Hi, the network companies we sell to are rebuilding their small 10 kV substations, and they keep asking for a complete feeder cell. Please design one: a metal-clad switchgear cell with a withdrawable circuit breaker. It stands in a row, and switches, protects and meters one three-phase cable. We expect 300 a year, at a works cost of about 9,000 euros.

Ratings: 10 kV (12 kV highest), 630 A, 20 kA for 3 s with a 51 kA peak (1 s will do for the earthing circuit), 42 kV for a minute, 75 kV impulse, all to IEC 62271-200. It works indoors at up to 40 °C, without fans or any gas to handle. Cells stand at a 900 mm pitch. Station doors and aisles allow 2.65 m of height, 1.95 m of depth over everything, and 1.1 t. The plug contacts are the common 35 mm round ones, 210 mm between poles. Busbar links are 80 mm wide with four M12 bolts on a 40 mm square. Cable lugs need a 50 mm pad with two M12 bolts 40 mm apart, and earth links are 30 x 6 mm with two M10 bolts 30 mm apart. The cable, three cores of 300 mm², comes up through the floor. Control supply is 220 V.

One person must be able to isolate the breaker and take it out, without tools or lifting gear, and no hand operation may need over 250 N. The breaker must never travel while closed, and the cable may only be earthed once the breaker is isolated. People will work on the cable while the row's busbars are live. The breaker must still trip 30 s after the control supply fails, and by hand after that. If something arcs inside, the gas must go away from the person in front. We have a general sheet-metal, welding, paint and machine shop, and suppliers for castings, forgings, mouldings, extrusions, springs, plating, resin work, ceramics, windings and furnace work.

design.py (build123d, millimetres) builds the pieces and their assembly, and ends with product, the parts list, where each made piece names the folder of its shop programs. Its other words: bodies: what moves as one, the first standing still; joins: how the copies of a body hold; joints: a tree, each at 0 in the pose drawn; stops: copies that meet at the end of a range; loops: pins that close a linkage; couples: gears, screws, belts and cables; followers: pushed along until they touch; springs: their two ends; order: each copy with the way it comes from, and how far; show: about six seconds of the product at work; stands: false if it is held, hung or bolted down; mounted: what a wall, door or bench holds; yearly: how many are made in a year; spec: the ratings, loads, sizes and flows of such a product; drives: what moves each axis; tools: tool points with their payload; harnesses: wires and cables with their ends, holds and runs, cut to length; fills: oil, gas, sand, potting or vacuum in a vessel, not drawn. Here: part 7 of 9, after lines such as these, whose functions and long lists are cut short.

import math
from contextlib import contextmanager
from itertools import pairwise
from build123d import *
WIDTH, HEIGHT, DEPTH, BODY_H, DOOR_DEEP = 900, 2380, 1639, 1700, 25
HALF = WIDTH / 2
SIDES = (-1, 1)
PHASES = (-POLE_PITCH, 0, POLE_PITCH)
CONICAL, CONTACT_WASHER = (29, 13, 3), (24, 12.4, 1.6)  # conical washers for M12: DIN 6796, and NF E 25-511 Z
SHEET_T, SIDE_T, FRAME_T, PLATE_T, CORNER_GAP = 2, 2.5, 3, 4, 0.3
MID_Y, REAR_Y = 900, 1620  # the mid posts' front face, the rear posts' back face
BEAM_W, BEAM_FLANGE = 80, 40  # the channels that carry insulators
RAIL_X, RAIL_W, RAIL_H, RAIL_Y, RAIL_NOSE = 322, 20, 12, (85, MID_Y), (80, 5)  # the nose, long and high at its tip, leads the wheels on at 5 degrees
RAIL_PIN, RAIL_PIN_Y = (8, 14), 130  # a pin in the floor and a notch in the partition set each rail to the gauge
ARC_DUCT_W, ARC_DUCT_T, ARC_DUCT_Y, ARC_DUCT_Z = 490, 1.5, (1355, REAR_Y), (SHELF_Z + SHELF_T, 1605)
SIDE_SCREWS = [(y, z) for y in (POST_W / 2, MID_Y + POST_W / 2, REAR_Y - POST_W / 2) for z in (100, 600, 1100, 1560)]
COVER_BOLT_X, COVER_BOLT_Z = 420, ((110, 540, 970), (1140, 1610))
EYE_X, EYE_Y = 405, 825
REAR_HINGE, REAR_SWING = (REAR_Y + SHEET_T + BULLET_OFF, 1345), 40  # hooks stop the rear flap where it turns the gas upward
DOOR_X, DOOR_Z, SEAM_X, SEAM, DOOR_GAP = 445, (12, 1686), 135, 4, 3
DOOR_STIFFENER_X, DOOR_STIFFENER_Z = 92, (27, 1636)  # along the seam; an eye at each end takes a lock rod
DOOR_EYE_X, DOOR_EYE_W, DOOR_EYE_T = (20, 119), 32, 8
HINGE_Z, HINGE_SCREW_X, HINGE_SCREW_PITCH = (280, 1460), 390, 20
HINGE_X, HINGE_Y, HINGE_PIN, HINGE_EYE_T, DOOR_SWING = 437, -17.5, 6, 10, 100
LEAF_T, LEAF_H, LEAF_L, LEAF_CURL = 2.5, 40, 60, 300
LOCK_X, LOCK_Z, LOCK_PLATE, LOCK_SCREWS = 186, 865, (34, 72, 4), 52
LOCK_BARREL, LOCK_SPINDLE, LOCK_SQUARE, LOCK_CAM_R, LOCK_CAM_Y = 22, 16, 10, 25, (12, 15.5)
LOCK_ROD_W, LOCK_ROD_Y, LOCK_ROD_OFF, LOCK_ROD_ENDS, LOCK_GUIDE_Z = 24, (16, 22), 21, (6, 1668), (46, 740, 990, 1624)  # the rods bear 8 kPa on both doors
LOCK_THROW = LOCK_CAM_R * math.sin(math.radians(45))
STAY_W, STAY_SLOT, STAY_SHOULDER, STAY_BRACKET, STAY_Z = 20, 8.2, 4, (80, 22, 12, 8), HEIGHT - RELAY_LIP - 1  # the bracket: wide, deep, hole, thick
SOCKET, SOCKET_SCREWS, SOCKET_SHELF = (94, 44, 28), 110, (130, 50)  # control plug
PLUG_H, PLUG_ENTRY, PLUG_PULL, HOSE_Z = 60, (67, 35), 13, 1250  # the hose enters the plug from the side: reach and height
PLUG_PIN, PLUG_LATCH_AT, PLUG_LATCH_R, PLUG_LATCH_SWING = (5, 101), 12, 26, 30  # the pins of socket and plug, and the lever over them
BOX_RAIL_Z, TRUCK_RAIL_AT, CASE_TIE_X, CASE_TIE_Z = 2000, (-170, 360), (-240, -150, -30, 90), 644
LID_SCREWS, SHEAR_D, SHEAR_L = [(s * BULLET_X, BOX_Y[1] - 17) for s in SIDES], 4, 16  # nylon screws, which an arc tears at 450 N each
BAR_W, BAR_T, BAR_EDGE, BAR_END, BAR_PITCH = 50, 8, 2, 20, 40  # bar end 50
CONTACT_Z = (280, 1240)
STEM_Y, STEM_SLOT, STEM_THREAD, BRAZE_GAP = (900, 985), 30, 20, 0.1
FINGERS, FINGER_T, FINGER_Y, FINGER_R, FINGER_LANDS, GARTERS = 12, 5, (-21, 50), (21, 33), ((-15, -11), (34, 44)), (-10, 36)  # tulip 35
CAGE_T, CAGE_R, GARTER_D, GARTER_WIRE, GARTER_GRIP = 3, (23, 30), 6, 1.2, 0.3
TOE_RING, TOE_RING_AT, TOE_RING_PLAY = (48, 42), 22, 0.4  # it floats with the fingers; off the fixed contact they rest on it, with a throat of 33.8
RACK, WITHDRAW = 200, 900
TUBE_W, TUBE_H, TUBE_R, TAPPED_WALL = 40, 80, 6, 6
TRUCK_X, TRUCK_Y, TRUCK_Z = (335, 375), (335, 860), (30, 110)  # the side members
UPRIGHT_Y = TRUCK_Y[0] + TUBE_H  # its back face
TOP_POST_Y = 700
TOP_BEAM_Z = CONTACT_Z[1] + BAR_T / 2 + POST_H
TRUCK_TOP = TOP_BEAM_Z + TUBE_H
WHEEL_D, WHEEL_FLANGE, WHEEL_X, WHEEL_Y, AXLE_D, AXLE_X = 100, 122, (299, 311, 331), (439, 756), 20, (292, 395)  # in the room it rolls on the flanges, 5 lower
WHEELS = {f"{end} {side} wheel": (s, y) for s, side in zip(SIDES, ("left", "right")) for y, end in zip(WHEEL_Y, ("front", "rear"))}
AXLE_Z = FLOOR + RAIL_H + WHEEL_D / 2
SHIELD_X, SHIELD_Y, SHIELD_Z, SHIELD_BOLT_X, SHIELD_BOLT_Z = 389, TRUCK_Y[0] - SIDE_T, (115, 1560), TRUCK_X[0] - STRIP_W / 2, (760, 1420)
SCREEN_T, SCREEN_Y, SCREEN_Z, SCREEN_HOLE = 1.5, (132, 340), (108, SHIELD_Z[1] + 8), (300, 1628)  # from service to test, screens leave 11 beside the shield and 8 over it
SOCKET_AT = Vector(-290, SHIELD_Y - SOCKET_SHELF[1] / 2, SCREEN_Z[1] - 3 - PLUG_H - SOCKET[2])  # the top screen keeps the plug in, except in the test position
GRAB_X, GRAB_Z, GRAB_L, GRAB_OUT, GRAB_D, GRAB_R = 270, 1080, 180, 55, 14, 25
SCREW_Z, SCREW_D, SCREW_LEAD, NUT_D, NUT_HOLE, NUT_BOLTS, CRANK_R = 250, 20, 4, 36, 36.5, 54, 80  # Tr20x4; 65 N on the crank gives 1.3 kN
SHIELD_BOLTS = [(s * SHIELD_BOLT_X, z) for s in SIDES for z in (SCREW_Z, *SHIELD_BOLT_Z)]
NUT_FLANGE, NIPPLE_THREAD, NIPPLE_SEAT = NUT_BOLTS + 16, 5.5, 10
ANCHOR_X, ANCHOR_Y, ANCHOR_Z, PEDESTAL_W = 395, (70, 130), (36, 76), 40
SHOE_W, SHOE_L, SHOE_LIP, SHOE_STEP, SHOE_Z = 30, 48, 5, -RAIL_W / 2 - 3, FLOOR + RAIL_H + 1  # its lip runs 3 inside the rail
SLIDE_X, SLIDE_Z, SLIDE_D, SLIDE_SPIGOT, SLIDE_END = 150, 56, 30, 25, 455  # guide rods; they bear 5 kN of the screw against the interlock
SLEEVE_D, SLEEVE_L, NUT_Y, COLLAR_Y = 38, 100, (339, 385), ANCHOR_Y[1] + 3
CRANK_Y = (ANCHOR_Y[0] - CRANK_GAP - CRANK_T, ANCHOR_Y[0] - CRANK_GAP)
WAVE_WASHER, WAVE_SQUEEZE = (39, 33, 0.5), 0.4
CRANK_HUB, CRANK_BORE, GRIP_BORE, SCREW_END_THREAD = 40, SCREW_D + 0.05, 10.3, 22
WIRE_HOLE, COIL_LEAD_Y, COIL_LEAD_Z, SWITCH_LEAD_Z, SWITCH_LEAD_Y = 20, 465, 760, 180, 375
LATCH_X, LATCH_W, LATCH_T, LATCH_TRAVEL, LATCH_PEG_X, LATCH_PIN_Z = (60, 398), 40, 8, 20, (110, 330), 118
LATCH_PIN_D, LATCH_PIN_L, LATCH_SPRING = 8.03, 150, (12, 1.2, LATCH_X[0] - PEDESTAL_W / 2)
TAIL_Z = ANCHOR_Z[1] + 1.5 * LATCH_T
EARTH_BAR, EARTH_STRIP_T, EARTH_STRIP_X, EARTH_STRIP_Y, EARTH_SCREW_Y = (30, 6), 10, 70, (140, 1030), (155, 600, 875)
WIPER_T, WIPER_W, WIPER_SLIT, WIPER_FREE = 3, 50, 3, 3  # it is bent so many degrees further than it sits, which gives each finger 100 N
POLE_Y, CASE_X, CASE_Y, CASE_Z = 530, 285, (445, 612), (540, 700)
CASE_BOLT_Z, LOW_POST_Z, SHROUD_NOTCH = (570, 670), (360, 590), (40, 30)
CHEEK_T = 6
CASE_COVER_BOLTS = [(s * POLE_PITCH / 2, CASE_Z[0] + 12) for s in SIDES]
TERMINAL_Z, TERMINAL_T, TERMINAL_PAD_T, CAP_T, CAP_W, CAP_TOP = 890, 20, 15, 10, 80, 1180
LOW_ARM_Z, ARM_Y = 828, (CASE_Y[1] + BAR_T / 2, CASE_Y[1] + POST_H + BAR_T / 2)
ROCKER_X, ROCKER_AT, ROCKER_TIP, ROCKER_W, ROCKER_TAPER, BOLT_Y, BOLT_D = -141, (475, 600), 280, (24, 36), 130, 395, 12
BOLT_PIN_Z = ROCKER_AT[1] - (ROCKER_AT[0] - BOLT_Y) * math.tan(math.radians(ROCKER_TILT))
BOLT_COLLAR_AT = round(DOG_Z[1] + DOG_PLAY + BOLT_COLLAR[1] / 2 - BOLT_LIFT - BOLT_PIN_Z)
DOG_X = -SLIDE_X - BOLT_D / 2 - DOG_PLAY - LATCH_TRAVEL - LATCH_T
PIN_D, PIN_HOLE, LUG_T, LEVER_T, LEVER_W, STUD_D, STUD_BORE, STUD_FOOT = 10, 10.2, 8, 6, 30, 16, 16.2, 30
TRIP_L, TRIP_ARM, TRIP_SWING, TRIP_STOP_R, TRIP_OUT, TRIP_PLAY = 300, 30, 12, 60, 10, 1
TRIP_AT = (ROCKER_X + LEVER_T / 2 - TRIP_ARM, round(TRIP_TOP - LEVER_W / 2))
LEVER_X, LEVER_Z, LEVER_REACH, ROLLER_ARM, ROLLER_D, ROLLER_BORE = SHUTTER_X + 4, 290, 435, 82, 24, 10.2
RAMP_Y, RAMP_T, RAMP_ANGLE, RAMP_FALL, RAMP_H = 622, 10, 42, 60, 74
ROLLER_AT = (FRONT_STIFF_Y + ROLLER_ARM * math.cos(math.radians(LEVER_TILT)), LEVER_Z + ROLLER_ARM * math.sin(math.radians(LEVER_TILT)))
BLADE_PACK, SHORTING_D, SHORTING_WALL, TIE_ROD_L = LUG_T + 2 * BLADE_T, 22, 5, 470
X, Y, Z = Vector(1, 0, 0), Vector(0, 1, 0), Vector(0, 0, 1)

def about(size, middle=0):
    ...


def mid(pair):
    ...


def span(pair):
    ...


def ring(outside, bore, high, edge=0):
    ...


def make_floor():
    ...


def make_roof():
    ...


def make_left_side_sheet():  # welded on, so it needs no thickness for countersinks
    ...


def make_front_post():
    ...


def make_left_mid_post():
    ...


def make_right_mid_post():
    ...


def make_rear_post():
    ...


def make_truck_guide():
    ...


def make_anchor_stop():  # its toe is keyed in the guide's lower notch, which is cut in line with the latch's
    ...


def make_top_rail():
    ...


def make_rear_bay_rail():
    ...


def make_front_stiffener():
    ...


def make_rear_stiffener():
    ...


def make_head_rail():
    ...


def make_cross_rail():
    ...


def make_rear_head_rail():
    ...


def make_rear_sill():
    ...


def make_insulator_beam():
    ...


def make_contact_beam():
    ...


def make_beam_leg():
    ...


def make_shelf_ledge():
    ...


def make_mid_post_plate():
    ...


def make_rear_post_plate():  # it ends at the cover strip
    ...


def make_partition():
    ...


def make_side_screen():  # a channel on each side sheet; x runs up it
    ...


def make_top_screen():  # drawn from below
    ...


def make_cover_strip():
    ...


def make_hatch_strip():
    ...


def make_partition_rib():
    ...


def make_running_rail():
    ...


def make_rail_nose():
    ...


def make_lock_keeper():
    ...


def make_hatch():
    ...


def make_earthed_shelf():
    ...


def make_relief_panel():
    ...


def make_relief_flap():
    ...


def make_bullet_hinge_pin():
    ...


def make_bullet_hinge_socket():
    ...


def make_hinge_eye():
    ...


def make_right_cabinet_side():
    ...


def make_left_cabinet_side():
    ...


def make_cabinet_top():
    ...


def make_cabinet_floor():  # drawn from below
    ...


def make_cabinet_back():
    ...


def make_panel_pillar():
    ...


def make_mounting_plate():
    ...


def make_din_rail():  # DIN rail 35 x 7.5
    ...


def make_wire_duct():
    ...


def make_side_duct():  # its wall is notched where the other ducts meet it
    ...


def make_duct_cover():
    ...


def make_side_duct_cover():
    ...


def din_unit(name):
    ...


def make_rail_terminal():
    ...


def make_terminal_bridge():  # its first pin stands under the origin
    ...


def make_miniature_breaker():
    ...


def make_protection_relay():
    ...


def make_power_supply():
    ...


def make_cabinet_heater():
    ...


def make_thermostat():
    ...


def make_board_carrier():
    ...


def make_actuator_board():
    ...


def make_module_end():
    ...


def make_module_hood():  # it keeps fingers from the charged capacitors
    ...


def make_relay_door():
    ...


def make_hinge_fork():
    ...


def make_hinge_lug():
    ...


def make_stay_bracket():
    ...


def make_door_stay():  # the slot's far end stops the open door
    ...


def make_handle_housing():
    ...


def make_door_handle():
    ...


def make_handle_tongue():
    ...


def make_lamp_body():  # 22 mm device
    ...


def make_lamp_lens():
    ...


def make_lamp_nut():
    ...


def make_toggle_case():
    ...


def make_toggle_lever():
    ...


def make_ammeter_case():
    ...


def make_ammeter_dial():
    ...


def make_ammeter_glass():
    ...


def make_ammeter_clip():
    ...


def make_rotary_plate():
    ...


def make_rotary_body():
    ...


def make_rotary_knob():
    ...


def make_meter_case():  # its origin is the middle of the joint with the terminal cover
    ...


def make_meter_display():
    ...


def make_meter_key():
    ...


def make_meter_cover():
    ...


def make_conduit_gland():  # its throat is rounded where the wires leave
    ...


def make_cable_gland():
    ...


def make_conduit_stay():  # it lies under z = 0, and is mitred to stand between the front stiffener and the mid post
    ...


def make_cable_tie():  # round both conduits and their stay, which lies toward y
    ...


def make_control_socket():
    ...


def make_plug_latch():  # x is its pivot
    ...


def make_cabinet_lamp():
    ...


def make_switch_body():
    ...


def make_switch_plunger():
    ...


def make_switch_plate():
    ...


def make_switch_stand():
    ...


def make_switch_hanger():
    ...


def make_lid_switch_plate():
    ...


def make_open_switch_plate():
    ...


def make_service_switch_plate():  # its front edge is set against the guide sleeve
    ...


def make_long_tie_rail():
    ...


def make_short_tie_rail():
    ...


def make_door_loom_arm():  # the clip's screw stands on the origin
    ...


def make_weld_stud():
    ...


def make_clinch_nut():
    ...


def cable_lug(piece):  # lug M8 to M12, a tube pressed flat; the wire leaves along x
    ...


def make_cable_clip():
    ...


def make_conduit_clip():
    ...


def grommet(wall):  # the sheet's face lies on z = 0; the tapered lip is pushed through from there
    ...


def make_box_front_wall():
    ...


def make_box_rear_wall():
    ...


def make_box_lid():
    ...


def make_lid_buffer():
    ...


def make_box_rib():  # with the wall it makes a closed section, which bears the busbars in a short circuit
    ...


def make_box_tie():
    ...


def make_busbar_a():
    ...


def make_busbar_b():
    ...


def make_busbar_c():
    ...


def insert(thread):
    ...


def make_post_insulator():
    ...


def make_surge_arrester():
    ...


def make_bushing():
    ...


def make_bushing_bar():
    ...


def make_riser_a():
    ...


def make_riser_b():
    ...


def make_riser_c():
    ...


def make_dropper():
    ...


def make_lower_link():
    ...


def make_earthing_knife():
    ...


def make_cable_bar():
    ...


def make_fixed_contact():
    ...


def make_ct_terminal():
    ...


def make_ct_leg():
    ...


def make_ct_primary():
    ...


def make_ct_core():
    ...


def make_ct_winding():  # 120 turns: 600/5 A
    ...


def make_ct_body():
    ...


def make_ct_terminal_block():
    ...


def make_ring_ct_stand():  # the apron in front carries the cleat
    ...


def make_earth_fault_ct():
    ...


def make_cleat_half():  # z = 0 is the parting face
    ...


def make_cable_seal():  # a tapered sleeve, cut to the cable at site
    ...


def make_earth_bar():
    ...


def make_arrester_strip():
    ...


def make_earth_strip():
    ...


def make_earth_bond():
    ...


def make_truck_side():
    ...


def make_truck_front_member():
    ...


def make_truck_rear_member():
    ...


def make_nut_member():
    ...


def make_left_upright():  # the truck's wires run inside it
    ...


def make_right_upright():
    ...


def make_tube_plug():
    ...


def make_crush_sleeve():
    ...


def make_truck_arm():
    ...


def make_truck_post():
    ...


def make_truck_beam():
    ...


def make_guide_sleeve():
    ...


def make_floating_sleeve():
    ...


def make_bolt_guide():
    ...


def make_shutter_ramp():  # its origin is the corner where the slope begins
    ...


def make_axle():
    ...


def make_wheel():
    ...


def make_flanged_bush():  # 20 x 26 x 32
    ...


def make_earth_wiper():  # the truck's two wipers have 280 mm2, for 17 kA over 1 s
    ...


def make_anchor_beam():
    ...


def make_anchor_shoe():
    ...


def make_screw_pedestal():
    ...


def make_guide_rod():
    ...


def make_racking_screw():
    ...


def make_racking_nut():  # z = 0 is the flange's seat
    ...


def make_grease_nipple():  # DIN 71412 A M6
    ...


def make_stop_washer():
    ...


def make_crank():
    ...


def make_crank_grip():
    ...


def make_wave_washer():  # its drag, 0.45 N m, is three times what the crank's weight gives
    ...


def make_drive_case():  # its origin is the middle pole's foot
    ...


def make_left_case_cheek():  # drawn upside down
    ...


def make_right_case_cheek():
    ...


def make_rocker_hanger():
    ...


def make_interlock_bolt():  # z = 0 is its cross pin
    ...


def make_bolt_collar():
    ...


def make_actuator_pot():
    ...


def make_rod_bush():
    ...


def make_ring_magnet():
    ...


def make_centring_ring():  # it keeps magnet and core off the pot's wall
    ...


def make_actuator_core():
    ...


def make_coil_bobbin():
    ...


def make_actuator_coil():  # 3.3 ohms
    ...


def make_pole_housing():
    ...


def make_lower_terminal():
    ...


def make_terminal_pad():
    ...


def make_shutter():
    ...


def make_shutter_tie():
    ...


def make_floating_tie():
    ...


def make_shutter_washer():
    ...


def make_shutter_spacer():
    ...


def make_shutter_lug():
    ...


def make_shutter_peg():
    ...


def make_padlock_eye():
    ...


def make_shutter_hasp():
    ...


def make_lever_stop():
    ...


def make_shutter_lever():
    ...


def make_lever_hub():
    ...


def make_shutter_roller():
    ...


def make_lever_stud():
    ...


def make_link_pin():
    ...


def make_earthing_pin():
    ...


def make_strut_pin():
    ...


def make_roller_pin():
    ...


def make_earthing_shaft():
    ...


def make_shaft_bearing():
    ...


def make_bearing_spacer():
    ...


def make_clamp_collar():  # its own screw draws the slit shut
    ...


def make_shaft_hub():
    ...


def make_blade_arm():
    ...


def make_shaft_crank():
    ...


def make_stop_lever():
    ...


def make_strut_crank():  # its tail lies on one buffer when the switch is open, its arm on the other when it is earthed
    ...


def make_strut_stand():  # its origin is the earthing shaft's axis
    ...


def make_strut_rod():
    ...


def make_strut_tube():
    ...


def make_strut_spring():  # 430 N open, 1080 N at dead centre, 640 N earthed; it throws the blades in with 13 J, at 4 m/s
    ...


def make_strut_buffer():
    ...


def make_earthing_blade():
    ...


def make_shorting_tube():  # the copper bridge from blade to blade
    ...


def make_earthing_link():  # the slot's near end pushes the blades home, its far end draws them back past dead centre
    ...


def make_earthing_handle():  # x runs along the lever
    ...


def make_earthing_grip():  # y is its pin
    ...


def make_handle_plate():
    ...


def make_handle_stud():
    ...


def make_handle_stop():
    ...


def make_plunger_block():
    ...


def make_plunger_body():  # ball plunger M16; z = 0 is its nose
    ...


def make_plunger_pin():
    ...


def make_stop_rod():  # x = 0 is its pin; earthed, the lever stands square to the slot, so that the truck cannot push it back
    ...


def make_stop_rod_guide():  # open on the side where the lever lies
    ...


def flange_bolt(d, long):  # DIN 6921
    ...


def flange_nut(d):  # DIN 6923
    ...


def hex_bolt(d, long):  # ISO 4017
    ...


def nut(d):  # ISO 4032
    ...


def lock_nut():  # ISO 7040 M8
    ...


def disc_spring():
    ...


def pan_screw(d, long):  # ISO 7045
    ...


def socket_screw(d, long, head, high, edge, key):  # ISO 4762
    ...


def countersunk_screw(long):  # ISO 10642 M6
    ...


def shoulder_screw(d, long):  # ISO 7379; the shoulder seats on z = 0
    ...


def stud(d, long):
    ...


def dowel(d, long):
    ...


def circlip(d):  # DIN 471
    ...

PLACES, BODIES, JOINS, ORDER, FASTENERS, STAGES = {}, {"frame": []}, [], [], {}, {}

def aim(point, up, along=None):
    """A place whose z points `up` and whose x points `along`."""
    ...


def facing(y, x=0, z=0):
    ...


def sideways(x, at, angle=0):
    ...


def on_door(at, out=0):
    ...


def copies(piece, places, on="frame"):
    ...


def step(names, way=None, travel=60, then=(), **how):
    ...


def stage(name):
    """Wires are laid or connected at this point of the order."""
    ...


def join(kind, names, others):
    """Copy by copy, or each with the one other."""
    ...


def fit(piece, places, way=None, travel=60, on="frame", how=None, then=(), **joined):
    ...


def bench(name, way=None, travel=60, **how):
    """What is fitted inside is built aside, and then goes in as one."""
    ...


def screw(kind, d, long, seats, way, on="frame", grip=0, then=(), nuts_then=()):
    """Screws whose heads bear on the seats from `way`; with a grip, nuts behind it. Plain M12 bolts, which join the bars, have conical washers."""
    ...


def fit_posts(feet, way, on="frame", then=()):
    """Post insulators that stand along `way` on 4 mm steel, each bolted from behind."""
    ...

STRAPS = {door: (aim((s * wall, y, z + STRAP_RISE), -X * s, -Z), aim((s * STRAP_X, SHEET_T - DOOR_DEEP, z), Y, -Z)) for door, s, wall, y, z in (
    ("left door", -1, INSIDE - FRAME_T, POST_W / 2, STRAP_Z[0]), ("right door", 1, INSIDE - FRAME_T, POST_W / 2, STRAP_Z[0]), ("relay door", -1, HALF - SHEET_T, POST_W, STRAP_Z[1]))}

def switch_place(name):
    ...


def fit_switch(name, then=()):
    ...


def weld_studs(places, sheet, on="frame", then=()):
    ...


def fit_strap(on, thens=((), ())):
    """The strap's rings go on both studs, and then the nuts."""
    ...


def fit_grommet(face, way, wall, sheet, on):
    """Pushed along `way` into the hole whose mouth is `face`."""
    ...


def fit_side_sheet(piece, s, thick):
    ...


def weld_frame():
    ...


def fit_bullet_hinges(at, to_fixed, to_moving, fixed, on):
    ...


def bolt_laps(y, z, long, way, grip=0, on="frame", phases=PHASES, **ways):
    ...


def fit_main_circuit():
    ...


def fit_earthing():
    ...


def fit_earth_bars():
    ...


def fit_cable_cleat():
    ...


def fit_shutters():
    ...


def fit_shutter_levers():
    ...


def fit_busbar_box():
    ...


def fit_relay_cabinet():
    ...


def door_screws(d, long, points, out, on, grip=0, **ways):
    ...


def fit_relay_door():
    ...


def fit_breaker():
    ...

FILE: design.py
def fit_contact_arm(piece, x, z):
    face = Vector(x, STEM_Y[1], z)
    with bench(f"{piece.lower()} {PHASES.index(x) + 1}", Y, 150):
        bent = fit(piece, Pos(x, 0, 0), on="truck")
        fit("Contact stem", aim(face, Y), Y, on="truck", solder=bent)  # silver brazed
        fit("Finger cage", aim(face, Y), Y, on="truck")
        screw("Flange bolt", 8, 16, [face + Y * CAGE_T], Y, "truck")
        fit("Toe ring", aim(face + Y * TOE_RING_AT, Y), Y, on="truck")
        for k in range(FINGERS):
            out = X.rotate(Axis.Y, 360 * k / FINGERS)
            fit("Contact finger", aim(face, Y.cross(out), Y), out, 20, "truck")
        for along in GARTERS:
            fit("Garter spring", aim(face + Y * along, Y), Y, FINGER_Y[1] - along + GARTER_D, "truck")


def fit_anchor():
    y = mid(ANCHOR_Y)
    beam = fit("Anchor beam", Pos(0, y, mid(ANCHOR_Z)), on="anchor")
    fit("Latch peg", [Pos(s * x, y, ANCHOR_Z[0]) for s in SIDES for x in LATCH_PEG_X], Z, on="anchor", weld=beam)
    fit("Anchor shoe", [aim((s * RAIL_X, y, SHOE_Z), Z, X * s) for s in SIDES], -Z, on="anchor", weld=beam)
    pedestal = fit("Screw pedestal", Pos(0, y, SCREW_Z), Z, on="anchor", weld=beam)
    fit("Guide rod", [aim((s * SLIDE_X, ANCHOR_Y[0], SLIDE_Z), Y, Z) for s in SIDES], Y, 80, "anchor", weld=beam)
    for s in SIDES:
        fit("Flanged bush", aim((0, y + s * span(ANCHOR_Y) / 2, SCREW_Z), Y * s), Y * s, on="anchor", press=pedestal)
    spindle = fit("Racking screw", aim((0, COLLAR_Y, SCREW_Z), Y), Y, 100, "crank")
    fit("Wave washer", aim((0, CRANK_Y[1] - WAVE_SQUEEZE / 2, SCREW_Z), Y), -Y, on="anchor")
    fit("Crank", aim((0, CRANK_Y[1], SCREW_Z), -Y, -X), -Y, on="crank")
    fit("Spring pin 6x40", aim((-CRANK_HUB / 2, mid(CRANK_Y), SCREW_Z), X), X, on="crank", press=spindle)
    fit("Crank grip", facing(CRANK_Y[0] - 0.2, 0, SCREW_Z - CRANK_R), -Y, on="crank grip")
    fit("Shoulder screw 10x50", facing(CRANK_Y[0], 0, SCREW_Z - CRANK_R), -Y, 80, "crank")


def fit_latches():
    y, top = mid(ANCHOR_Y), ANCHOR_Z[1]
    for s, latch in zip(SIDES, ("left latch", "right latch")):
        with bench(latch, Z, 12, then=[-26 * Y, -LATCH_TRAVEL * s * X, -400 * Y]):
            bolt = fit("Anchor latch", aim((0, y, top), Z, X * s), on=latch)
            fit("Latch tail", aim((0, 0, TAIL_Z), Z * s, X * s), Z, on=latch, weld=bolt)
            if s < 0:
                fit("Latch dog", sideways(DOG_X, (0, 0)), Z, on=latch, weld=bolt)
        fit("Latch spring", aim((s * PEDESTAL_W / 2, y, LATCH_PIN_Z), X * s), Z, 80, "anchor")
    fit("Latch pin", aim((-LATCH_PIN_L / 2, y, LATCH_PIN_Z), X), X, LATCH_PIN_L, "anchor", press=["Screw pedestal-1"])
    for k, peg in enumerate(PLACES["Latch peg"], 1):
        fit("Circlip 16", peg * Pos(0, 0, span(ANCHOR_Z) + LATCH_T + 0.45), Z, 5, "anchor", snap=[f"Latch peg-{k}"])


def fit_shield():
    pivot = facing(SHIELD_Y, *TRIP_AT)
    with bench("shield", -Y, 100):
        shield = fit("Truck shield", facing(SHIELD_Y), on="truck")
        fit("Truck handle", [aim((s * GRAB_X, SHIELD_Y, GRAB_Z), -Y, Z) for s in SIDES], -Y, on="truck", weld=shield)
        journal = fit("Trip stud", pivot, -Y, on="truck", weld=shield)
        fit("Trip stop", pivot * Pos(TRIP_STOP_R, 0), -Y, on="truck", weld=shield)
        fit("Socket shelf", Pos(SOCKET_AT), -Y, on="truck", weld=shield)
    screw("Serrated bolt", 6, 12, [(x, SHIELD_Y, z) for x, z in SHIELD_BOLTS], -Y, "truck")
    fit("Trip lever", pivot * Pos(0, 0, TRIP_OUT - LEVER_T), -Y, LEVER_T + 5, "trip lever", then=[-50 * Z])
    fit("Circlip 16", pivot * Pos(0, 0, TRIP_OUT + 0.25), -Y, 5, "truck", snap=journal)
    fit("Trip grip", pivot * Pos(TRIP_L, 0, TRIP_OUT), -Y, on="trip lever")
    socket = Pos(SOCKET_AT)
    fit("Conduit gland", aim(SOCKET_AT - Z * PLATE_T, -Z), -Z, on="truck")
    step(copies("Control socket", socket, "truck") + copies("Plug latch", socket * Pos(0, 0, PLUG_LATCH_AT), "plug latch") + copies("Control plug", socket * Pos(0, 0, SOCKET[2]), "plug"), Z)
    screw("Pan screw", 4, 10, [SOCKET_AT + (x, 0, 4) for x in about(SOCKET_SCREWS)], Z, "truck")


def fit_truck():
    on, x, z = "truck", mid(TRUCK_X), mid(TRUCK_Z)
    front_y, rear_y, post_y = TRUCK_Y[0] + TUBE_W / 2, TRUCK_Y[1] - TUBE_W / 2, CASE_Y[1] - TUBE_H / 2 + 10
    front = fit("Truck front member", Pos(0, front_y, z), on=on)
    sides = fit("Truck side", [aim((s * x, 0, z), Z, Y) for s in SIDES], Z, 100, on, weld=front)
    rear = fit("Truck rear member", Pos(0, rear_y, z), Z, 100, on)
    join("weld", sides, rear)
    uprights = [fit(side + " upright", aim((s * x, UPRIGHT_Y - TUBE_H / 2, 0), -Y, Z), Z, on=on)[0] for s, side in zip(SIDES, ("Left", "Right"))]
    join("weld", uprights, sides)
    fit("Crush sleeve", [facing(UPRIGHT_Y, s * x, v) for s in SIDES for v in CASE_BOLT_Z], -Y, 100, on, weld=uprights)
    member = fit("Nut member", Pos(0, front_y, SCREW_Z), -Y, on=on)
    join("weld", uprights, member)
    fit("Short tie rail", aim((*TRUCK_RAIL_AT, SCREW_Z - TUBE_H / 2), -Z), -Z, 30, on, then=[-100 * Y], weld=member)
    fit("Shield strip", [aim((s * SHIELD_BOLT_X, TRUCK_Y[0], 0), -Y, Z) for s in SIDES], -Y, on=on, weld=uprights)
    arms = fit("Truck arm", [aim((s * x, UPRIGHT_Y, TRUCK_TOP - TUBE_H / 2), Z, Y) for s in SIDES], Y, on=on, weld=uprights)
    posts = fit("Truck post", [aim((s * x, post_y, TRUCK_Z[1]), -Y, Z) for s in SIDES], Z, on=on, weld=sides)
    join("weld", arms, fit("Truck beam", aim((0, TOP_POST_Y, TOP_BEAM_Z), -Z), Z, 100, on))
    join("weld", posts, fit("Truck beam", aim((0, CASE_Y[1], LOW_POST_Z[0]), Y), Y, on=on))
    for s, piece in zip(SIDES, ("Guide sleeve", "Floating sleeve")):
        fit(piece, aim((s * SLIDE_X, TRUCK_Y[0], SLIDE_Z), Y, Z), -Y, on=on, weld=front)
    fit("Service switch plate", switch_place("service switch"), Y, on=on, weld=front)
    fit("Bolt guide", [Pos(-SLIDE_X, BOLT_Y, v + 25) for v in (z, SCREW_Z)], Y, on=on, weld=front + member)
    for k, s in enumerate(SIDES):
        ramp = fit("Shutter ramp", sideways(s * (TRUCK_X[1] + RAMP_T / 2) - RAMP_T / 2, (RAMP_Y, ROLLER_AT[1] - ROLLER_D / 2)), X * s, on=on, weld=[uprights[k]])
        join("weld", ramp, [posts[k]])
        fit("Axle", [aim((s * AXLE_X[0], y, AXLE_Z), X * s) for y in WHEEL_Y], X * s, 100, on, weld=[sides[k]])
    tube_ends = ((sides, TRUCK_Y[0], z, -Y), (sides, TRUCK_Y[1], z, Y), (uprights, UPRIGHT_Y - TUBE_H / 2, TRUCK_TOP, Z),
                 (arms, TOP_POST_Y + BEAM_W / 2, TRUCK_TOP - TUBE_H / 2, Y), (posts, post_y, LOW_POST_Z[0] + BEAM_W / 2, Z))
    for tubes, y, v, out in tube_ends:
        fit("Tube plug", [aim((s * x, y, v), out) for s in SIDES], out, 20, on, press=tubes)
    for k, (wheel, (s, y)) in enumerate(WHEELS.items(), 1):
        with bench(wheel, -X * s):
            rim = fit("Wheel", aim((s * WHEEL_X[0], y, AXLE_Z), X * s), on=wheel)
            fit("Flanged bush", aim((s * WHEEL_X[2], y, AXLE_Z), X * s), X * s, on=wheel, press=rim)
        fit("Circlip 20", aim((s * (WHEEL_X[0] - 0.25), y, AXLE_Z), -X * s), -X * s, 10, on, snap=[f"Axle-{k}"])
    fit_switch("test switch")
    fit_switch("service switch")
    fit_grommet((-x, UPRIGHT_Y, COIL_LEAD_Z), -Y, FRAME_T, uprights[:1], on)
    fit_grommet((-TRUCK_X[0], SWITCH_LEAD_Y, SWITCH_LEAD_Z), -X, FRAME_T, uprights[:1], on)
    fit("Racking nut", aim((0, TRUCK_Y[0] + TUBE_W, SCREW_Z), Y), Y, on=on)
    screw("Flange bolt", 6, 16, [(u, NUT_Y[1], SCREW_Z) for u in about(NUT_BOLTS)], Y, on)
    fit("Grease nipple", Pos(0, mid((TRUCK_Y[0] + TUBE_W, NUT_Y[1])), SCREW_Z + NUT_FLANGE / 2), Z, on=on)
    for s, y in zip(SIDES, (front_y, rear_y)):
        fit("Earth wiper", aim((EARTH_STRIP_X, y, TRUCK_Z[0]), Z, X * s), -Z, on=on)
        screw("Flange bolt", 6, 12, [(u, y, TRUCK_Z[0] - WIPER_T) for u in about(WIPER_W / 2, EARTH_STRIP_X)], -Z, on)
    with bench("anchor beam", -Y, 120):
        fit_anchor()
    fit("Stop washer", aim((0, NUT_Y[1], SCREW_Z), Y), Y, on="crank")
    screw("Flange bolt", 8, 16, [(0, NUT_Y[1] + FRAME_T, SCREW_Z)], Y, "crank")
    collar = Vector(-SLIDE_X, BOLT_Y, BOLT_PIN_Z + BOLT_COLLAR_AT)
    fit("Bolt collar", Pos(collar), Y, on="interlock")
    bolt = fit("Interlock bolt", Pos(-SLIDE_X, BOLT_Y, BOLT_PIN_Z), Z, 250, "interlock")
    fit("Spring pin 6x40", aim(collar - 20 * X, X), X, on="interlock", press=bolt)
    with bench("breaker", Y, 600):
        fit_breaker()
    screw("Bolt", 10, 100, [(s * x, TRUCK_Y[0], v) for s in SIDES for v in CASE_BOLT_Z], -Y, on, TUBE_H + CHEEK_T)
    fit("Spring pin 6x24", aim((-SLIDE_X - BOLT_D / 2, BOLT_Y, BOLT_PIN_Z), X), X, 30, "interlock", press=bolt)
    fit_switch("open switch")
    fit_posts([(u, TOP_POST_Y, TOP_BEAM_Z) for u in PHASES], -Z, on)
    fit_posts([(u, CASE_Y[1], LOW_POST_Z[0]) for u in PHASES], Y, on)
    for piece, height in zip(("Lower arm", "Upper arm"), CONTACT_Z):
        for u in PHASES:
            fit_contact_arm(piece, u, height)
    bolt_laps(CASE_Y[1] + BAR_T, TERMINAL_Z, 25, Y, on=on)
    bolt_laps(CASE_Y[1] + BAR_T, CAP_TOP - BAR_PITCH, 40, Y, BAR_T + CAP_T, on)
    screw("Flange bolt", 12, 30, [(u, ARM_Y[1] + BAR_T / 2, v) for u in PHASES for v in LOW_POST_Z], Y, on)
    screw("Flange bolt", 12, 30, [(u, TOP_POST_Y, CONTACT_Z[1] - BAR_T / 2) for u in PHASES], -Z, on)
    fit_shield()
    fit("Conduit gland", facing(TRUCK_Y[0], -x, HOSE_Z), -Y, on=on)
    stage("truck")
    fit("Case cover", aim((0, mid(CASE_Y), CASE_Z[0] - 2 * SHEET_T), -Z), -Z, on=on)
    for s, y in zip(SIDES, CASE_Y):
        screw("Flange bolt", 6, 10, [(x, y + s * SHEET_T, z) for x, z in CASE_COVER_BOLTS], Y * s, on)

def fit_lower_door(s, on):
    inner = SHEET_T - DOOR_DEEP
    with bench(on, -Y, 100):
        door = fit(on.capitalize(), on_door((0, 0)), on=on)
        if s < 0:
            fit("Door strip", Pos(SEAM_X, 0, mid(DOOR_Z)), Y, on=on, weld=door)
            stiffener = fit("Door stiffener", aim((DOOR_STIFFENER_X, inner, 0), -Y, Z), Y, on=on, weld=door)
            for end, piece, z in zip(SIDES, ("Lower door eye", "Upper door eye"), DOOR_STIFFENER_Z):
                join("weld", fit(piece, Pos(0, 0, z + end * DOOR_EYE_T / 2), Y, on=on, weld=door), stiffener)
        else:
            fit("Lock rod guide", [Pos(LOCK_X + math.copysign(LOCK_ROD_OFF, z - LOCK_Z), mid(LOCK_ROD_Y), z) for z in LOCK_GUIDE_Z], Y, on=on, weld=door)
        weld_studs(STRAPS[on][1:], door, on)
        leaves = fit("Hinge leaf", [aim((s * HINGE_X, HINGE_Y, z), -Z * s, -X * s) for z in HINGE_Z], Y, on=on)
        door_screws(6, 12, [(s * HINGE_SCREW_X, v) for z in HINGE_Z for v in about(HINGE_SCREW_PITCH, z)], 0, on, SHEET_T + LEAF_T)
    fit("Grooved pin 6x60", [Pos(s * HINGE_X, HINGE_Y, z - 30) for z in HINGE_Z], Z, 70, on, then=[-60 * s * X, 100 * Y], press=leaves)
    fit_strap(on)


def fit_lock():
    at = (LOCK_X, LOCK_Z)
    for s, rod in zip(SIDES, ("lower lock rod", "upper lock rod")):
        fit(rod.capitalize(), aim((LOCK_X + s * LOCK_ROD_OFF, mid(LOCK_ROD_Y), LOCK_Z + s * LOCK_THROW), -Y, X * s), -Z * s, 750, rod, then=[70 * Y, 300 * s * Z])
    fit("Lock cam", facing(LOCK_CAM_Y[1], *at), -Y, 10, "lock", then=[80 * X, 160 * Y])
    step(copies("Lock housing", on_door(at), "right door") + copies("Lock barrel", on_door(at), "lock"), -Y)
    door_screws(4, 12, [(LOCK_X, z) for z in about(LOCK_SCREWS, LOCK_Z)], LOCK_PLATE[2], "right door", LOCK_PLATE[2] + SHEET_T, nuts_then=[180 * Y])
    screw("Flange bolt", 6, 10, [(LOCK_X, LOCK_CAM_Y[1], LOCK_Z)], Y, "lock", then=[150 * Y])


def fit_covers():
    fit("Eye bolt", [aim((s * EYE_X, EYE_Y, BODY_H), Z, X if s > 0 else Y) for s in SIDES], Z)
    fit("Lower rear cover", facing(REAR_Y), Y)
    with bench("upper rear cover", Y, span(ARC_DUCT_Y) + 40):
        cover = fit("Upper rear cover", facing(REAR_Y))
        duct = fit("Arc duct", facing(ARC_DUCT_Y[0]), -Y, weld=cover)
        join("weld", fit("Arc duct top", Pos(0, 0, ARC_DUCT_Z[1]), Z, 100, weld=duct), cover)
        sockets = fit_bullet_hinges(REAR_HINGE, -Y, Z, cover, "rear flap")
        join("weld", sockets, fit("Rear flap", facing(REAR_Y + SHEET_T, 0, REAR_HINGE[1]), Y, 220, "rear flap"))
    screw("Serrated bolt", 6, 12, [(s * COVER_BOLT_X, REAR_Y + SHEET_T, z) for s in SIDES for row in COVER_BOLT_Z for z in row], Y)  # on bare seats: they earth the covers
    fit_side_sheet("Right side sheet", 1, SIDE_T)
    fit("Side screw", [aim((HALF, *p), X) for p in SIDE_SCREWS], X, 10)


weld_frame()
fit_main_circuit()
fit_shutters()
fit_earth_bars()
fit_cable_cleat()
fit_earthing()
fit_shutter_levers()
fit_busbar_box()
fit_relay_cabinet()
fit_relay_door()
with bench("truck", -Y, RACK + WITHDRAW):
    fit_truck()
fit_latches()
fit_lower_door(-1, "left door")
fit_lower_door(1, "right door")
fit_lock()
fit_covers()


def placed(shape, piece):
    return [place * shape for place in PLACES[piece]]


if __name__ == "__main__":
    assembly = Compound(children=[
        *placed(make_floor(), "Floor"),  # Floor
        *placed(make_running_rail(), "Running rail"),  # Running rail
        *placed(make_rail_nose(), "Rail nose"),  # Rail nose
        *placed(dowel(*RAIL_PIN), "Spring pin 8x14"),  # Spring pin 8x14
        *placed(make_lock_keeper(), "Lock keeper"),  # Lock keeper
        *placed(make_stop_rod_guide(), "Stop rod guide"),  # Stop rod guide
        *placed(make_ring_ct_stand(), "Ring CT stand"),  # Ring CT stand
        *placed(make_switch_stand(), "Switch stand"),  # Switch stand
        *placed(make_strut_stand(), "Strut stand"),  # Strut stand
        *placed(make_front_post(), "Front post"),  # Front post
        *placed(make_weld_stud(), "Weld stud"),  # Weld stud
        *placed(make_left_mid_post(), "Left mid post"),  # Left mid post
        *placed(make_right_mid_post(), "Right mid post"),  # Right mid post
        *placed(make_rear_post(), "Rear post"),  # Rear post
        *placed(make_cover_strip(), "Cover strip"),  # Cover strip
        *placed(make_truck_guide(), "Truck guide"),  # Truck guide
        *placed(make_anchor_stop(), "Anchor stop"),  # Anchor stop
        *placed(make_partition(), "Partition"),  # Partition
        *placed(make_partition_rib(), "Partition rib"),  # Partition rib
        *placed(make_hatch_strip(), "Hatch strip"),  # Hatch strip
        *placed(make_shutter_hasp(), "Shutter hasp"),  # Shutter hasp
        *placed(make_beam_leg(), "Beam leg"),  # Beam leg
        *placed(make_contact_beam(), "Contact beam"),  # Contact beam
        *placed(make_rear_bay_rail(), "Rear bay rail"),  # Rear bay rail
        *placed(make_front_stiffener(), "Front stiffener"),  # Front stiffener
        *placed(make_rear_stiffener(), "Rear stiffener"),  # Rear stiffener
        *placed(make_clinch_nut(), "Clinch nut"),  # Clinch nut
        *placed(make_side_screen(), "Side screen"),  # Side screen
        *placed(make_top_screen(), "Top screen"),  # Top screen
        *placed(make_top_rail(), "Top rail"),  # Top rail
        *placed(make_head_rail(), "Head rail"),  # Head rail
        *placed(make_rear_sill(), "Rear sill"),  # Rear sill
        *placed(make_cross_rail(), "Cross rail"),  # Cross rail
        *placed(make_rear_head_rail(), "Rear head rail"),  # Rear head rail
        *placed(make_insulator_beam(), "Insulator beam"),  # Insulator beam
        *placed(make_shelf_ledge(), "Shelf ledge"),  # Shelf ledge
        *placed(make_mid_post_plate(), "Mid post plate"),  # Mid post plate
        *placed(make_rear_post_plate(), "Rear post plate"),  # Rear post plate
        *placed(make_lever_stud(), "Lever stud"),  # Lever stud
        *placed(make_lever_stop(), "Lever stop"),  # Lever stop
        *placed(make_hinge_eye(), "Hinge eye"),  # Hinge eye
        *placed(make_handle_plate(), "Handle plate"),  # Handle plate
        *placed(make_handle_stud(), "Handle stud"),  # Handle stud
        *placed(make_handle_stop(), "Handle stop"),  # Handle stop
        *placed(make_plunger_block(), "Plunger block"),  # Plunger block
        *placed(make_padlock_eye(), "Padlock eye"),  # Padlock eye
        *placed(make_roof(), "Roof"),  # Roof
        *placed(make_switch_plate(), "Switch plate"),  # Switch plate
        *placed(make_left_side_sheet(), "Left side sheet"),  # Left side sheet
        *placed(make_bullet_hinge_pin(), "Bullet hinge pin"),  # Bullet hinge pin
        *placed(make_bullet_hinge_socket(), "Bullet hinge socket"),  # Bullet hinge socket
        *placed(make_relief_flap(), "Relief flap"),  # Relief flap
        *placed(pan_screw(SHEAR_D, SHEAR_L), "Shear screw"),  # Shear screw
        *placed(make_ct_primary(), "CT primary"),  # CT primary
        *placed(make_ct_core(), "CT core"),  # CT core
        *placed(make_ct_winding(), "CT winding"),  # CT winding
        *placed(make_ct_leg(), "CT leg"),  # CT leg
        *placed(make_ct_terminal(), "CT terminal"),  # CT terminal
        *placed(insert(10), "Insert M10"),  # Insert M10
        *placed(make_ct_body(), "CT body"),  # CT body
        *placed(make_ct_terminal_block(), "CT terminal block"),  # CT terminal block
        *placed(flange_bolt(10, 20), "Flange bolt M10x20"),  # Flange bolt M10x20
        *placed(make_bushing_bar(), "Bushing bar"),  # Bushing bar
        *placed(make_bushing(), "Bushing"),  # Bushing
        *placed(flange_bolt(8, 30), "Flange bolt M8x30"),  # Flange bolt M8x30
        *placed(flange_nut(8), "Flange nut M8"),  # Flange nut M8
        *placed(insert(12), "Insert M12"),  # Insert M12
        *placed(make_post_insulator(), "Post insulator"),  # Post insulator
        *placed(ring(*CONICAL), "Conical washer"),  # Conical washer
        *placed(hex_bolt(12, 25), "Bolt M12x25"),  # Bolt M12x25
        *placed(flange_bolt(12, 25), "Flange bolt M12x25"),  # Flange bolt M12x25
        *placed(flange_bolt(12, 30), "Flange bolt M12x30"),  # Flange bolt M12x30
        *placed(make_surge_arrester(), "Surge arrester"),  # Surge arrester
        *placed(make_arrester_strip(), "Arrester strip"),  # Arrester strip
        *placed(cable_lug("Cable lug M12"), "Cable lug M12"),  # Cable lug M12
        *placed(make_dropper(), "Dropper"),  # Dropper
        *placed(hex_bolt(12, 40), "Bolt M12x40"),  # Bolt M12x40
        *placed(nut(12), "Nut M12"),  # Nut M12
        *placed(make_lower_link(), "Lower link"),  # Lower link
        *placed(make_earthing_knife(), "Earthing knife"),  # Earthing knife
        *placed(make_cable_bar(), "Cable bar"),  # Cable bar
        *placed(hex_bolt(12, 30), "Bolt M12x30"),  # Bolt M12x30
        *placed(make_fixed_contact(), "Fixed contact"),  # Fixed contact
        *placed(ring(*CONTACT_WASHER), "Contact washer"),  # Contact washer
        *placed(socket_screw(12, 50, 18, 12, 1, 10), "Cap screw M12x50"),  # Cap screw M12x50
        *placed(make_cable_seal(), "Cable seal"),  # Cable seal
        *placed(make_earth_fault_ct(), "Earth fault CT"),  # Earth fault CT
        *placed(flange_bolt(8, 16), "Flange bolt M8x16"),  # Flange bolt M8x16
        *placed(make_earthed_shelf(), "Earthed shelf"),  # Earthed shelf
        *placed(make_relief_panel(), "Relief panel"),  # Relief panel
        *placed(flange_bolt(6, 12), "Flange bolt M6x12"),  # Flange bolt M6x12
        *placed(flange_bolt(6, 12), "Serrated bolt M6x12"),  # Serrated bolt M6x12
        *placed(flange_bolt(8, 16), "Serrated bolt M8x16"),  # Serrated bolt M8x16
        *placed(make_hatch(), "Hatch"),  # Hatch
        *placed(flange_bolt(6, 10), "Flange bolt M6x10"),  # Flange bolt M6x10
        *placed(make_shutter_spacer(), "Shutter spacer"),  # Shutter spacer
        *placed(make_shutter(), "Shutter"),  # Shutter
        *placed(make_shutter_tie(), "Shutter tie"),  # Shutter tie
        *placed(make_floating_tie(), "Floating tie"),  # Floating tie
        *placed(make_shutter_washer(), "Shutter washer"),  # Shutter washer
        *placed(make_shutter_lug(), "Shutter lug"),  # Shutter lug
        *placed(make_shutter_peg(), "Shutter peg"),  # Shutter peg
        *placed(shoulder_screw(8, 16), "Shoulder screw 8x16"),  # Shoulder screw 8x16
        *placed(shoulder_screw(8, 20), "Shoulder screw 8x20"),  # Shoulder screw 8x20
        *placed(make_stop_rod(), "Stop rod"),  # Stop rod
        *placed(make_strut_buffer(), "Strut buffer"),  # Strut buffer
        *placed(make_strut_crank(), "Strut crank"),  # Strut crank
        *placed(make_strut_rod(), "Strut rod"),  # Strut rod
        *placed(make_strut_spring(), "Strut spring"),  # Strut spring
        *placed(make_strut_tube(), "Strut tube"),  # Strut tube
        *placed(make_strut_pin(), "Strut pin"),  # Strut pin
        *placed(make_earthing_shaft(), "Earthing shaft"),  # Earthing shaft
        *placed(make_shaft_hub(), "Shaft hub"),  # Shaft hub
        *placed(make_blade_arm(), "Blade arm"),  # Blade arm
        *placed(make_stop_lever(), "Stop lever"),  # Stop lever
        *placed(make_shaft_crank(), "Shaft crank"),  # Shaft crank
        *placed(dowel(8, 45), "Spring pin 8x45"),  # Spring pin 8x45
        *placed(make_earthing_blade(), "Earthing blade"),  # Earthing blade
        *placed(disc_spring(), "Disc spring"),  # Disc spring
        *placed(hex_bolt(8, 35), "Bolt M8x35"),  # Bolt M8x35
        *placed(lock_nut(), "Lock nut M8"),  # Lock nut M8
        *placed(make_shaft_bearing(), "Shaft bearing"),  # Shaft bearing
        *placed(make_bearing_spacer(), "Bearing spacer"),  # Bearing spacer
        *placed(make_clamp_collar(), "Clamp collar"),  # Clamp collar
        *placed(flange_bolt(10, 30), "Flange bolt M10x30"),  # Flange bolt M10x30
        *placed(flange_nut(10), "Flange nut M10"),  # Flange nut M10
        *placed(make_shorting_tube(), "Shorting tube"),  # Shorting tube
        *placed(stud(10, TIE_ROD_L), "Tie rod"),  # Tie rod
        *placed(cable_lug("Braid lug M10"), "Braid lug M10"),  # Braid lug M10
        *placed(cable_lug("Braid lug M8"), "Braid lug M8"),  # Braid lug M8
        *placed(countersunk_screw(16), "Countersunk screw M6x16"),  # Countersunk screw M6x16
        *placed(countersunk_screw(25), "Countersunk screw M6x25"),  # Countersunk screw M6x25
        *placed(make_earthing_pin(), "Earthing pin"),  # Earthing pin
        *placed(make_link_pin(), "Link pin"),  # Link pin
        *placed(circlip(10), "Circlip 10"),  # Circlip 10
        *placed(make_earthing_link(), "Earthing link"),  # Earthing link
        *placed(make_earthing_handle(), "Earthing handle"),  # Earthing handle
        *placed(make_earthing_grip(), "Earthing grip"),  # Earthing grip
        *placed(dowel(3, 40), "Spring pin 3x40"),  # Spring pin 3x40
        *placed(circlip(16), "Circlip 16"),  # Circlip 16
        *placed(make_plunger_body(), "Plunger body"),  # Plunger body
        *placed(make_plunger_pin(), "Plunger pin"),  # Plunger pin
        *placed(make_switch_body(), "Switch body"),  # Switch body
        *placed(make_switch_plunger(), "Switch plunger"),  # Switch plunger
        *placed(socket_screw(4, 35, 7, 4, 0.4, 3), "Cap screw M4x35"),  # Cap screw M4x35
        *placed(make_earth_strip(), "Earth strip"),  # Earth strip
        *placed(countersunk_screw(14), "Countersunk screw M6x14"),  # Countersunk screw M6x14
        *placed(make_earth_bar(), "Earth bar"),  # Earth bar
        *placed(make_earth_bond(), "Earth bond"),  # Earth bond
        *placed(flange_bolt(6, 16), "Flange bolt M6x16"),  # Flange bolt M6x16
        *placed(cable_lug("Earth lug M8"), "Earth lug M8"),  # Earth lug M8
        *placed(cable_lug("Cable lug M8"), "Cable lug M8"),  # Cable lug M8
        *placed(flange_bolt(8, 25), "Flange bolt M8x25"),  # Flange bolt M8x25
        *placed(flange_nut(6), "Flange nut M6"),  # Flange nut M6
        *placed(make_cleat_half(), "Cleat half"),  # Cleat half
        *placed(flange_bolt(8, 140), "Flange bolt M8x140"),  # Flange bolt M8x140
        *placed(make_shutter_lever(), "Shutter lever"),  # Shutter lever
        *placed(make_lever_hub(), "Lever hub"),  # Lever hub
        *placed(make_shutter_roller(), "Shutter roller"),  # Shutter roller
        *placed(make_roller_pin(), "Roller pin"),  # Roller pin
        *placed(make_box_front_wall(), "Box front wall"),  # Box front wall
        *placed(make_box_rib(), "Box rib"),  # Box rib
        *placed(make_box_tie(), "Box tie"),  # Box tie
        *placed(make_box_lid(), "Box lid"),  # Box lid
        *placed(flange_bolt(8, 20), "Flange bolt M8x20"),  # Flange bolt M8x20
        *placed(make_box_rear_wall(), "Box rear wall"),  # Box rear wall
        *placed(make_lid_buffer(), "Lid buffer"),  # Lid buffer
        *placed(make_busbar_a(), "Busbar A"),  # Busbar A
        *placed(make_riser_a(), "Riser A"),  # Riser A
        *placed(make_busbar_b(), "Busbar B"),  # Busbar B
        *placed(make_riser_b(), "Riser B"),  # Riser B
        *placed(make_busbar_c(), "Busbar C"),  # Busbar C
        *placed(make_riser_c(), "Riser C"),  # Riser C
        *placed(make_cabinet_floor(), "Cabinet floor"),  # Cabinet floor
        *placed(make_left_cabinet_side(), "Left cabinet side"),  # Left cabinet side
        *placed(make_right_cabinet_side(), "Right cabinet side"),  # Right cabinet side
        *placed(make_cabinet_back(), "Cabinet back"),  # Cabinet back
        *placed(make_cabinet_top(), "Cabinet top"),  # Cabinet top
        *placed(make_panel_pillar(), "Panel pillar"),  # Panel pillar
        *placed(make_mounting_plate(), "Mounting plate"),  # Mounting plate
        *placed(make_din_rail(), "DIN rail"),  # DIN rail
        *placed(make_wire_duct(), "Wire duct"),  # Wire duct
        *placed(make_duct_cover(), "Duct cover"),  # Duct cover
        *placed(make_side_duct(), "Side duct"),  # Side duct
        *placed(make_side_duct_cover(), "Side duct cover"),  # Side duct cover
        *placed(pan_screw(4, 8), "Pan screw M4x8"),  # Pan screw M4x8
        *placed(din_unit("End stop"), "End stop"),  # End stop
        *placed(make_rail_terminal(), "Rail terminal"),  # Rail terminal
        *placed(make_rail_terminal(), "Test terminal"),  # Test terminal
        *placed(make_terminal_bridge(), "Terminal bridge"),  # Terminal bridge
        *placed(make_thermostat(), "Thermostat"),  # Thermostat
        *placed(make_cabinet_heater(), "Cabinet heater"),  # Cabinet heater
        *placed(make_protection_relay(), "Protection relay"),  # Protection relay
        *placed(make_board_carrier(), "Board carrier"),  # Board carrier
        *placed(make_module_end(), "Module end"),  # Module end
        *placed(pan_screw(3, 12), "Pan screw M3x12"),  # Pan screw M3x12
        *placed(make_actuator_board(), "Actuator board"),  # Actuator board
        *placed(make_module_hood(), "Module hood"),  # Module hood
        *placed(make_power_supply(), "Power supply"),  # Power supply
        *placed(din_unit("Auxiliary relay"), "Auxiliary relay"),  # Auxiliary relay
        *placed(make_miniature_breaker(), "Miniature breaker"),  # Miniature breaker
        *placed(make_cabinet_lamp(), "Cabinet lamp"),  # Cabinet lamp
        *placed(make_long_tie_rail(), "Long tie rail"),  # Long tie rail
        *placed(make_short_tie_rail(), "Short tie rail"),  # Short tie rail
        *placed(make_door_loom_arm(), "Door loom arm"),  # Door loom arm
        *placed(make_cable_clip(), "Cable clip"),  # Cable clip
        *placed(make_conduit_clip(), "Conduit clip"),  # Conduit clip
        *placed(make_conduit_gland(), "Conduit gland"),  # Conduit gland
        *placed(make_cable_gland(), "Cable gland"),  # Cable gland
        *placed(nut(25), "Gland nut"),  # Gland nut
        *placed(make_conduit_stay(), "Conduit stay"),  # Conduit stay
        *placed(make_cable_tie(), "Cable tie"),  # Cable tie
        *placed(make_control_socket(), "Control socket"),  # Control socket
        *placed(make_plug_latch(), "Plug latch"),  # Plug latch
        *placed(make_hinge_fork(), "Hinge fork"),  # Hinge fork
        *placed(pan_screw(4, 10), "Pan screw M4x10"),  # Pan screw M4x10
        *placed(make_relay_door(), "Relay door"),  # Relay door
        *placed(make_hinge_lug(), "Hinge lug"),  # Hinge lug
        *placed(make_stay_bracket(), "Stay bracket"),  # Stay bracket
        *placed(make_stay_bracket(), "Door stay bracket"),  # Door stay bracket
        *placed(make_door_stay(), "Door stay"),  # Door stay
        *placed(shoulder_screw(8, STAY_SHOULDER), "Shoulder screw 8x4"),  # Shoulder screw 8x4
        *placed(grommet(SHEET_T), "Grommet 20x2"),  # Grommet 20x2
        *placed(grommet(SCREEN_T), "Grommet 20x1.5"),  # Grommet 20x1.5
        *placed(make_lamp_body(), "Green lamp"),  # Green lamp
        *placed(make_lamp_lens(), "Green lens"),  # Green lens
        *placed(make_lamp_body(), "Yellow lamp"),  # Yellow lamp
        *placed(make_lamp_lens(), "Yellow lens"),  # Yellow lens
        *placed(make_lamp_body(), "Red lamp"),  # Red lamp
        *placed(make_lamp_lens(), "Red lens"),  # Red lens
        *placed(make_lamp_nut(), "Lamp nut"),  # Lamp nut
        *placed(make_toggle_case(), "Toggle case"),  # Toggle case
        *placed(make_toggle_lever(), "Toggle lever"),  # Toggle lever
        *placed(pan_screw(3, 8), "Pan screw M3x8"),  # Pan screw M3x8
        *placed(make_ammeter_case(), "Ammeter case"),  # Ammeter case
        *placed(make_ammeter_dial(), "Ammeter dial"),  # Ammeter dial
        *placed(make_ammeter_glass(), "Ammeter glass"),  # Ammeter glass
        *placed(make_ammeter_clip(), "Ammeter clip"),  # Ammeter clip
        *placed(make_rotary_body(), "Rotary body"),  # Rotary body
        *placed(make_rotary_plate(), "Rotary plate"),  # Rotary plate
        *placed(pan_screw(4, 12), "Pan screw M4x12"),  # Pan screw M4x12
        *placed(make_rotary_knob(), "Rotary knob"),  # Rotary knob
        *placed(make_meter_case(), "Meter case"),  # Meter case
        *placed(make_meter_display(), "Meter display"),  # Meter display
        *placed(make_meter_key(), "Meter key"),  # Meter key
        *placed(nut(4), "Nut M4"),  # Nut M4
        *placed(make_meter_cover(), "Meter cover"),  # Meter cover
        *placed(make_handle_housing(), "Handle housing"),  # Handle housing
        *placed(make_door_handle(), "Door handle"),  # Door handle
        *placed(make_handle_tongue(), "Handle tongue"),  # Handle tongue
        *placed(dowel(6, 45), "Grooved pin 6x45"),  # Grooved pin 6x45
        *placed(make_truck_front_member(), "Truck front member"),  # Truck front member
        *placed(make_truck_side(), "Truck side"),  # Truck side
        *placed(make_truck_rear_member(), "Truck rear member"),  # Truck rear member
        *placed(make_left_upright(), "Left upright"),  # Left upright
        *placed(make_right_upright(), "Right upright"),  # Right upright
        *placed(make_tube_plug(), "Tube plug"),  # Tube plug
        *placed(make_crush_sleeve(), "Crush sleeve"),  # Crush sleeve
        *placed(make_nut_member(), "Nut member"),  # Nut member
        *placed(make_truck_arm(), "Truck arm"),  # Truck arm
        *placed(make_truck_post(), "Truck post"),  # Truck post
        *placed(make_truck_beam(), "Truck beam"),  # Truck beam
        *placed(make_guide_sleeve(), "Guide sleeve"),  # Guide sleeve
        *placed(make_floating_sleeve(), "Floating sleeve"),  # Floating sleeve
        *placed(make_bolt_guide(), "Bolt guide"),  # Bolt guide
        *placed(make_shutter_ramp(), "Shutter ramp"),  # Shutter ramp
        *placed(make_axle(), "Axle"),  # Axle
        *placed(make_wheel(), "Wheel"),  # Wheel
        *placed(make_flanged_bush(), "Flanged bush"),  # Flanged bush
        *placed(circlip(20), "Circlip 20"),  # Circlip 20
        *placed(grommet(FRAME_T), "Grommet 20x3"),  # Grommet 20x3
        *placed(make_racking_nut(), "Racking nut"),  # Racking nut
        *placed(make_grease_nipple(), "Grease nipple"),  # Grease nipple
        *placed(make_earth_wiper(), "Earth wiper"),  # Earth wiper
        *placed(make_anchor_beam(), "Anchor beam"),  # Anchor beam
        *placed(make_anchor_shoe(), "Anchor shoe"),  # Anchor shoe
        *placed(make_screw_pedestal(), "Screw pedestal"),  # Screw pedestal
        *placed(make_guide_rod(), "Guide rod"),  # Guide rod
        *placed(make_racking_screw(), "Racking screw"),  # Racking screw
        *placed(make_wave_washer(), "Wave washer"),  # Wave washer
        *placed(make_crank(), "Crank"),  # Crank
        *placed(dowel(6, 40), "Spring pin 6x40"),  # Spring pin 6x40
        *placed(make_crank_grip(), "Crank grip"),  # Crank grip
        *placed(shoulder_screw(10, 50), "Shoulder screw 10x50"),  # Shoulder screw 10x50
        *placed(make_stop_washer(), "Stop washer"),  # Stop washer
        *placed(make_interlock_bolt(), "Interlock bolt"),  # Interlock bolt
        *placed(make_bolt_collar(), "Bolt collar"),  # Bolt collar
        *placed(make_drive_case(), "Drive case"),  # Drive case
        *placed(make_left_case_cheek(), "Left case cheek"),  # Left case cheek
        *placed(make_right_case_cheek(), "Right case cheek"),  # Right case cheek
        *placed(make_rocker_hanger(), "Rocker hanger"),  # Rocker hanger
        *placed(make_switch_hanger(), "Switch hanger"),  # Switch hanger
        *placed(make_lid_switch_plate(), "Lid switch plate"),  # Lid switch plate
        *placed(make_open_switch_plate(), "Open switch plate"),  # Open switch plate
        *placed(make_service_switch_plate(), "Service switch plate"),  # Service switch plate
        *placed(grommet(CHEEK_T), "Grommet 20x6"),  # Grommet 20x6
        *placed(make_actuator_pot(), "Actuator pot"),  # Actuator pot
        *placed(make_rod_bush(), "Rod bush"),  # Rod bush
        *placed(make_centring_ring(), "Centring ring"),  # Centring ring
        *placed(make_ring_magnet(), "Ring magnet"),  # Ring magnet
        *placed(make_actuator_core(), "Actuator core"),  # Actuator core
        *placed(make_coil_bobbin(), "Coil bobbin"),  # Coil bobbin
        *placed(make_actuator_coil(), "Actuator coil"),  # Actuator coil
        *placed(make_lower_terminal(), "Lower terminal"),  # Lower terminal
        *placed(make_terminal_pad(), "Terminal pad"),  # Terminal pad
        *placed(insert(8), "Insert M8"),  # Insert M8
        *placed(insert(6), "Insert M6"),  # Insert M6
        *placed(make_pole_housing(), "Pole housing"),  # Pole housing
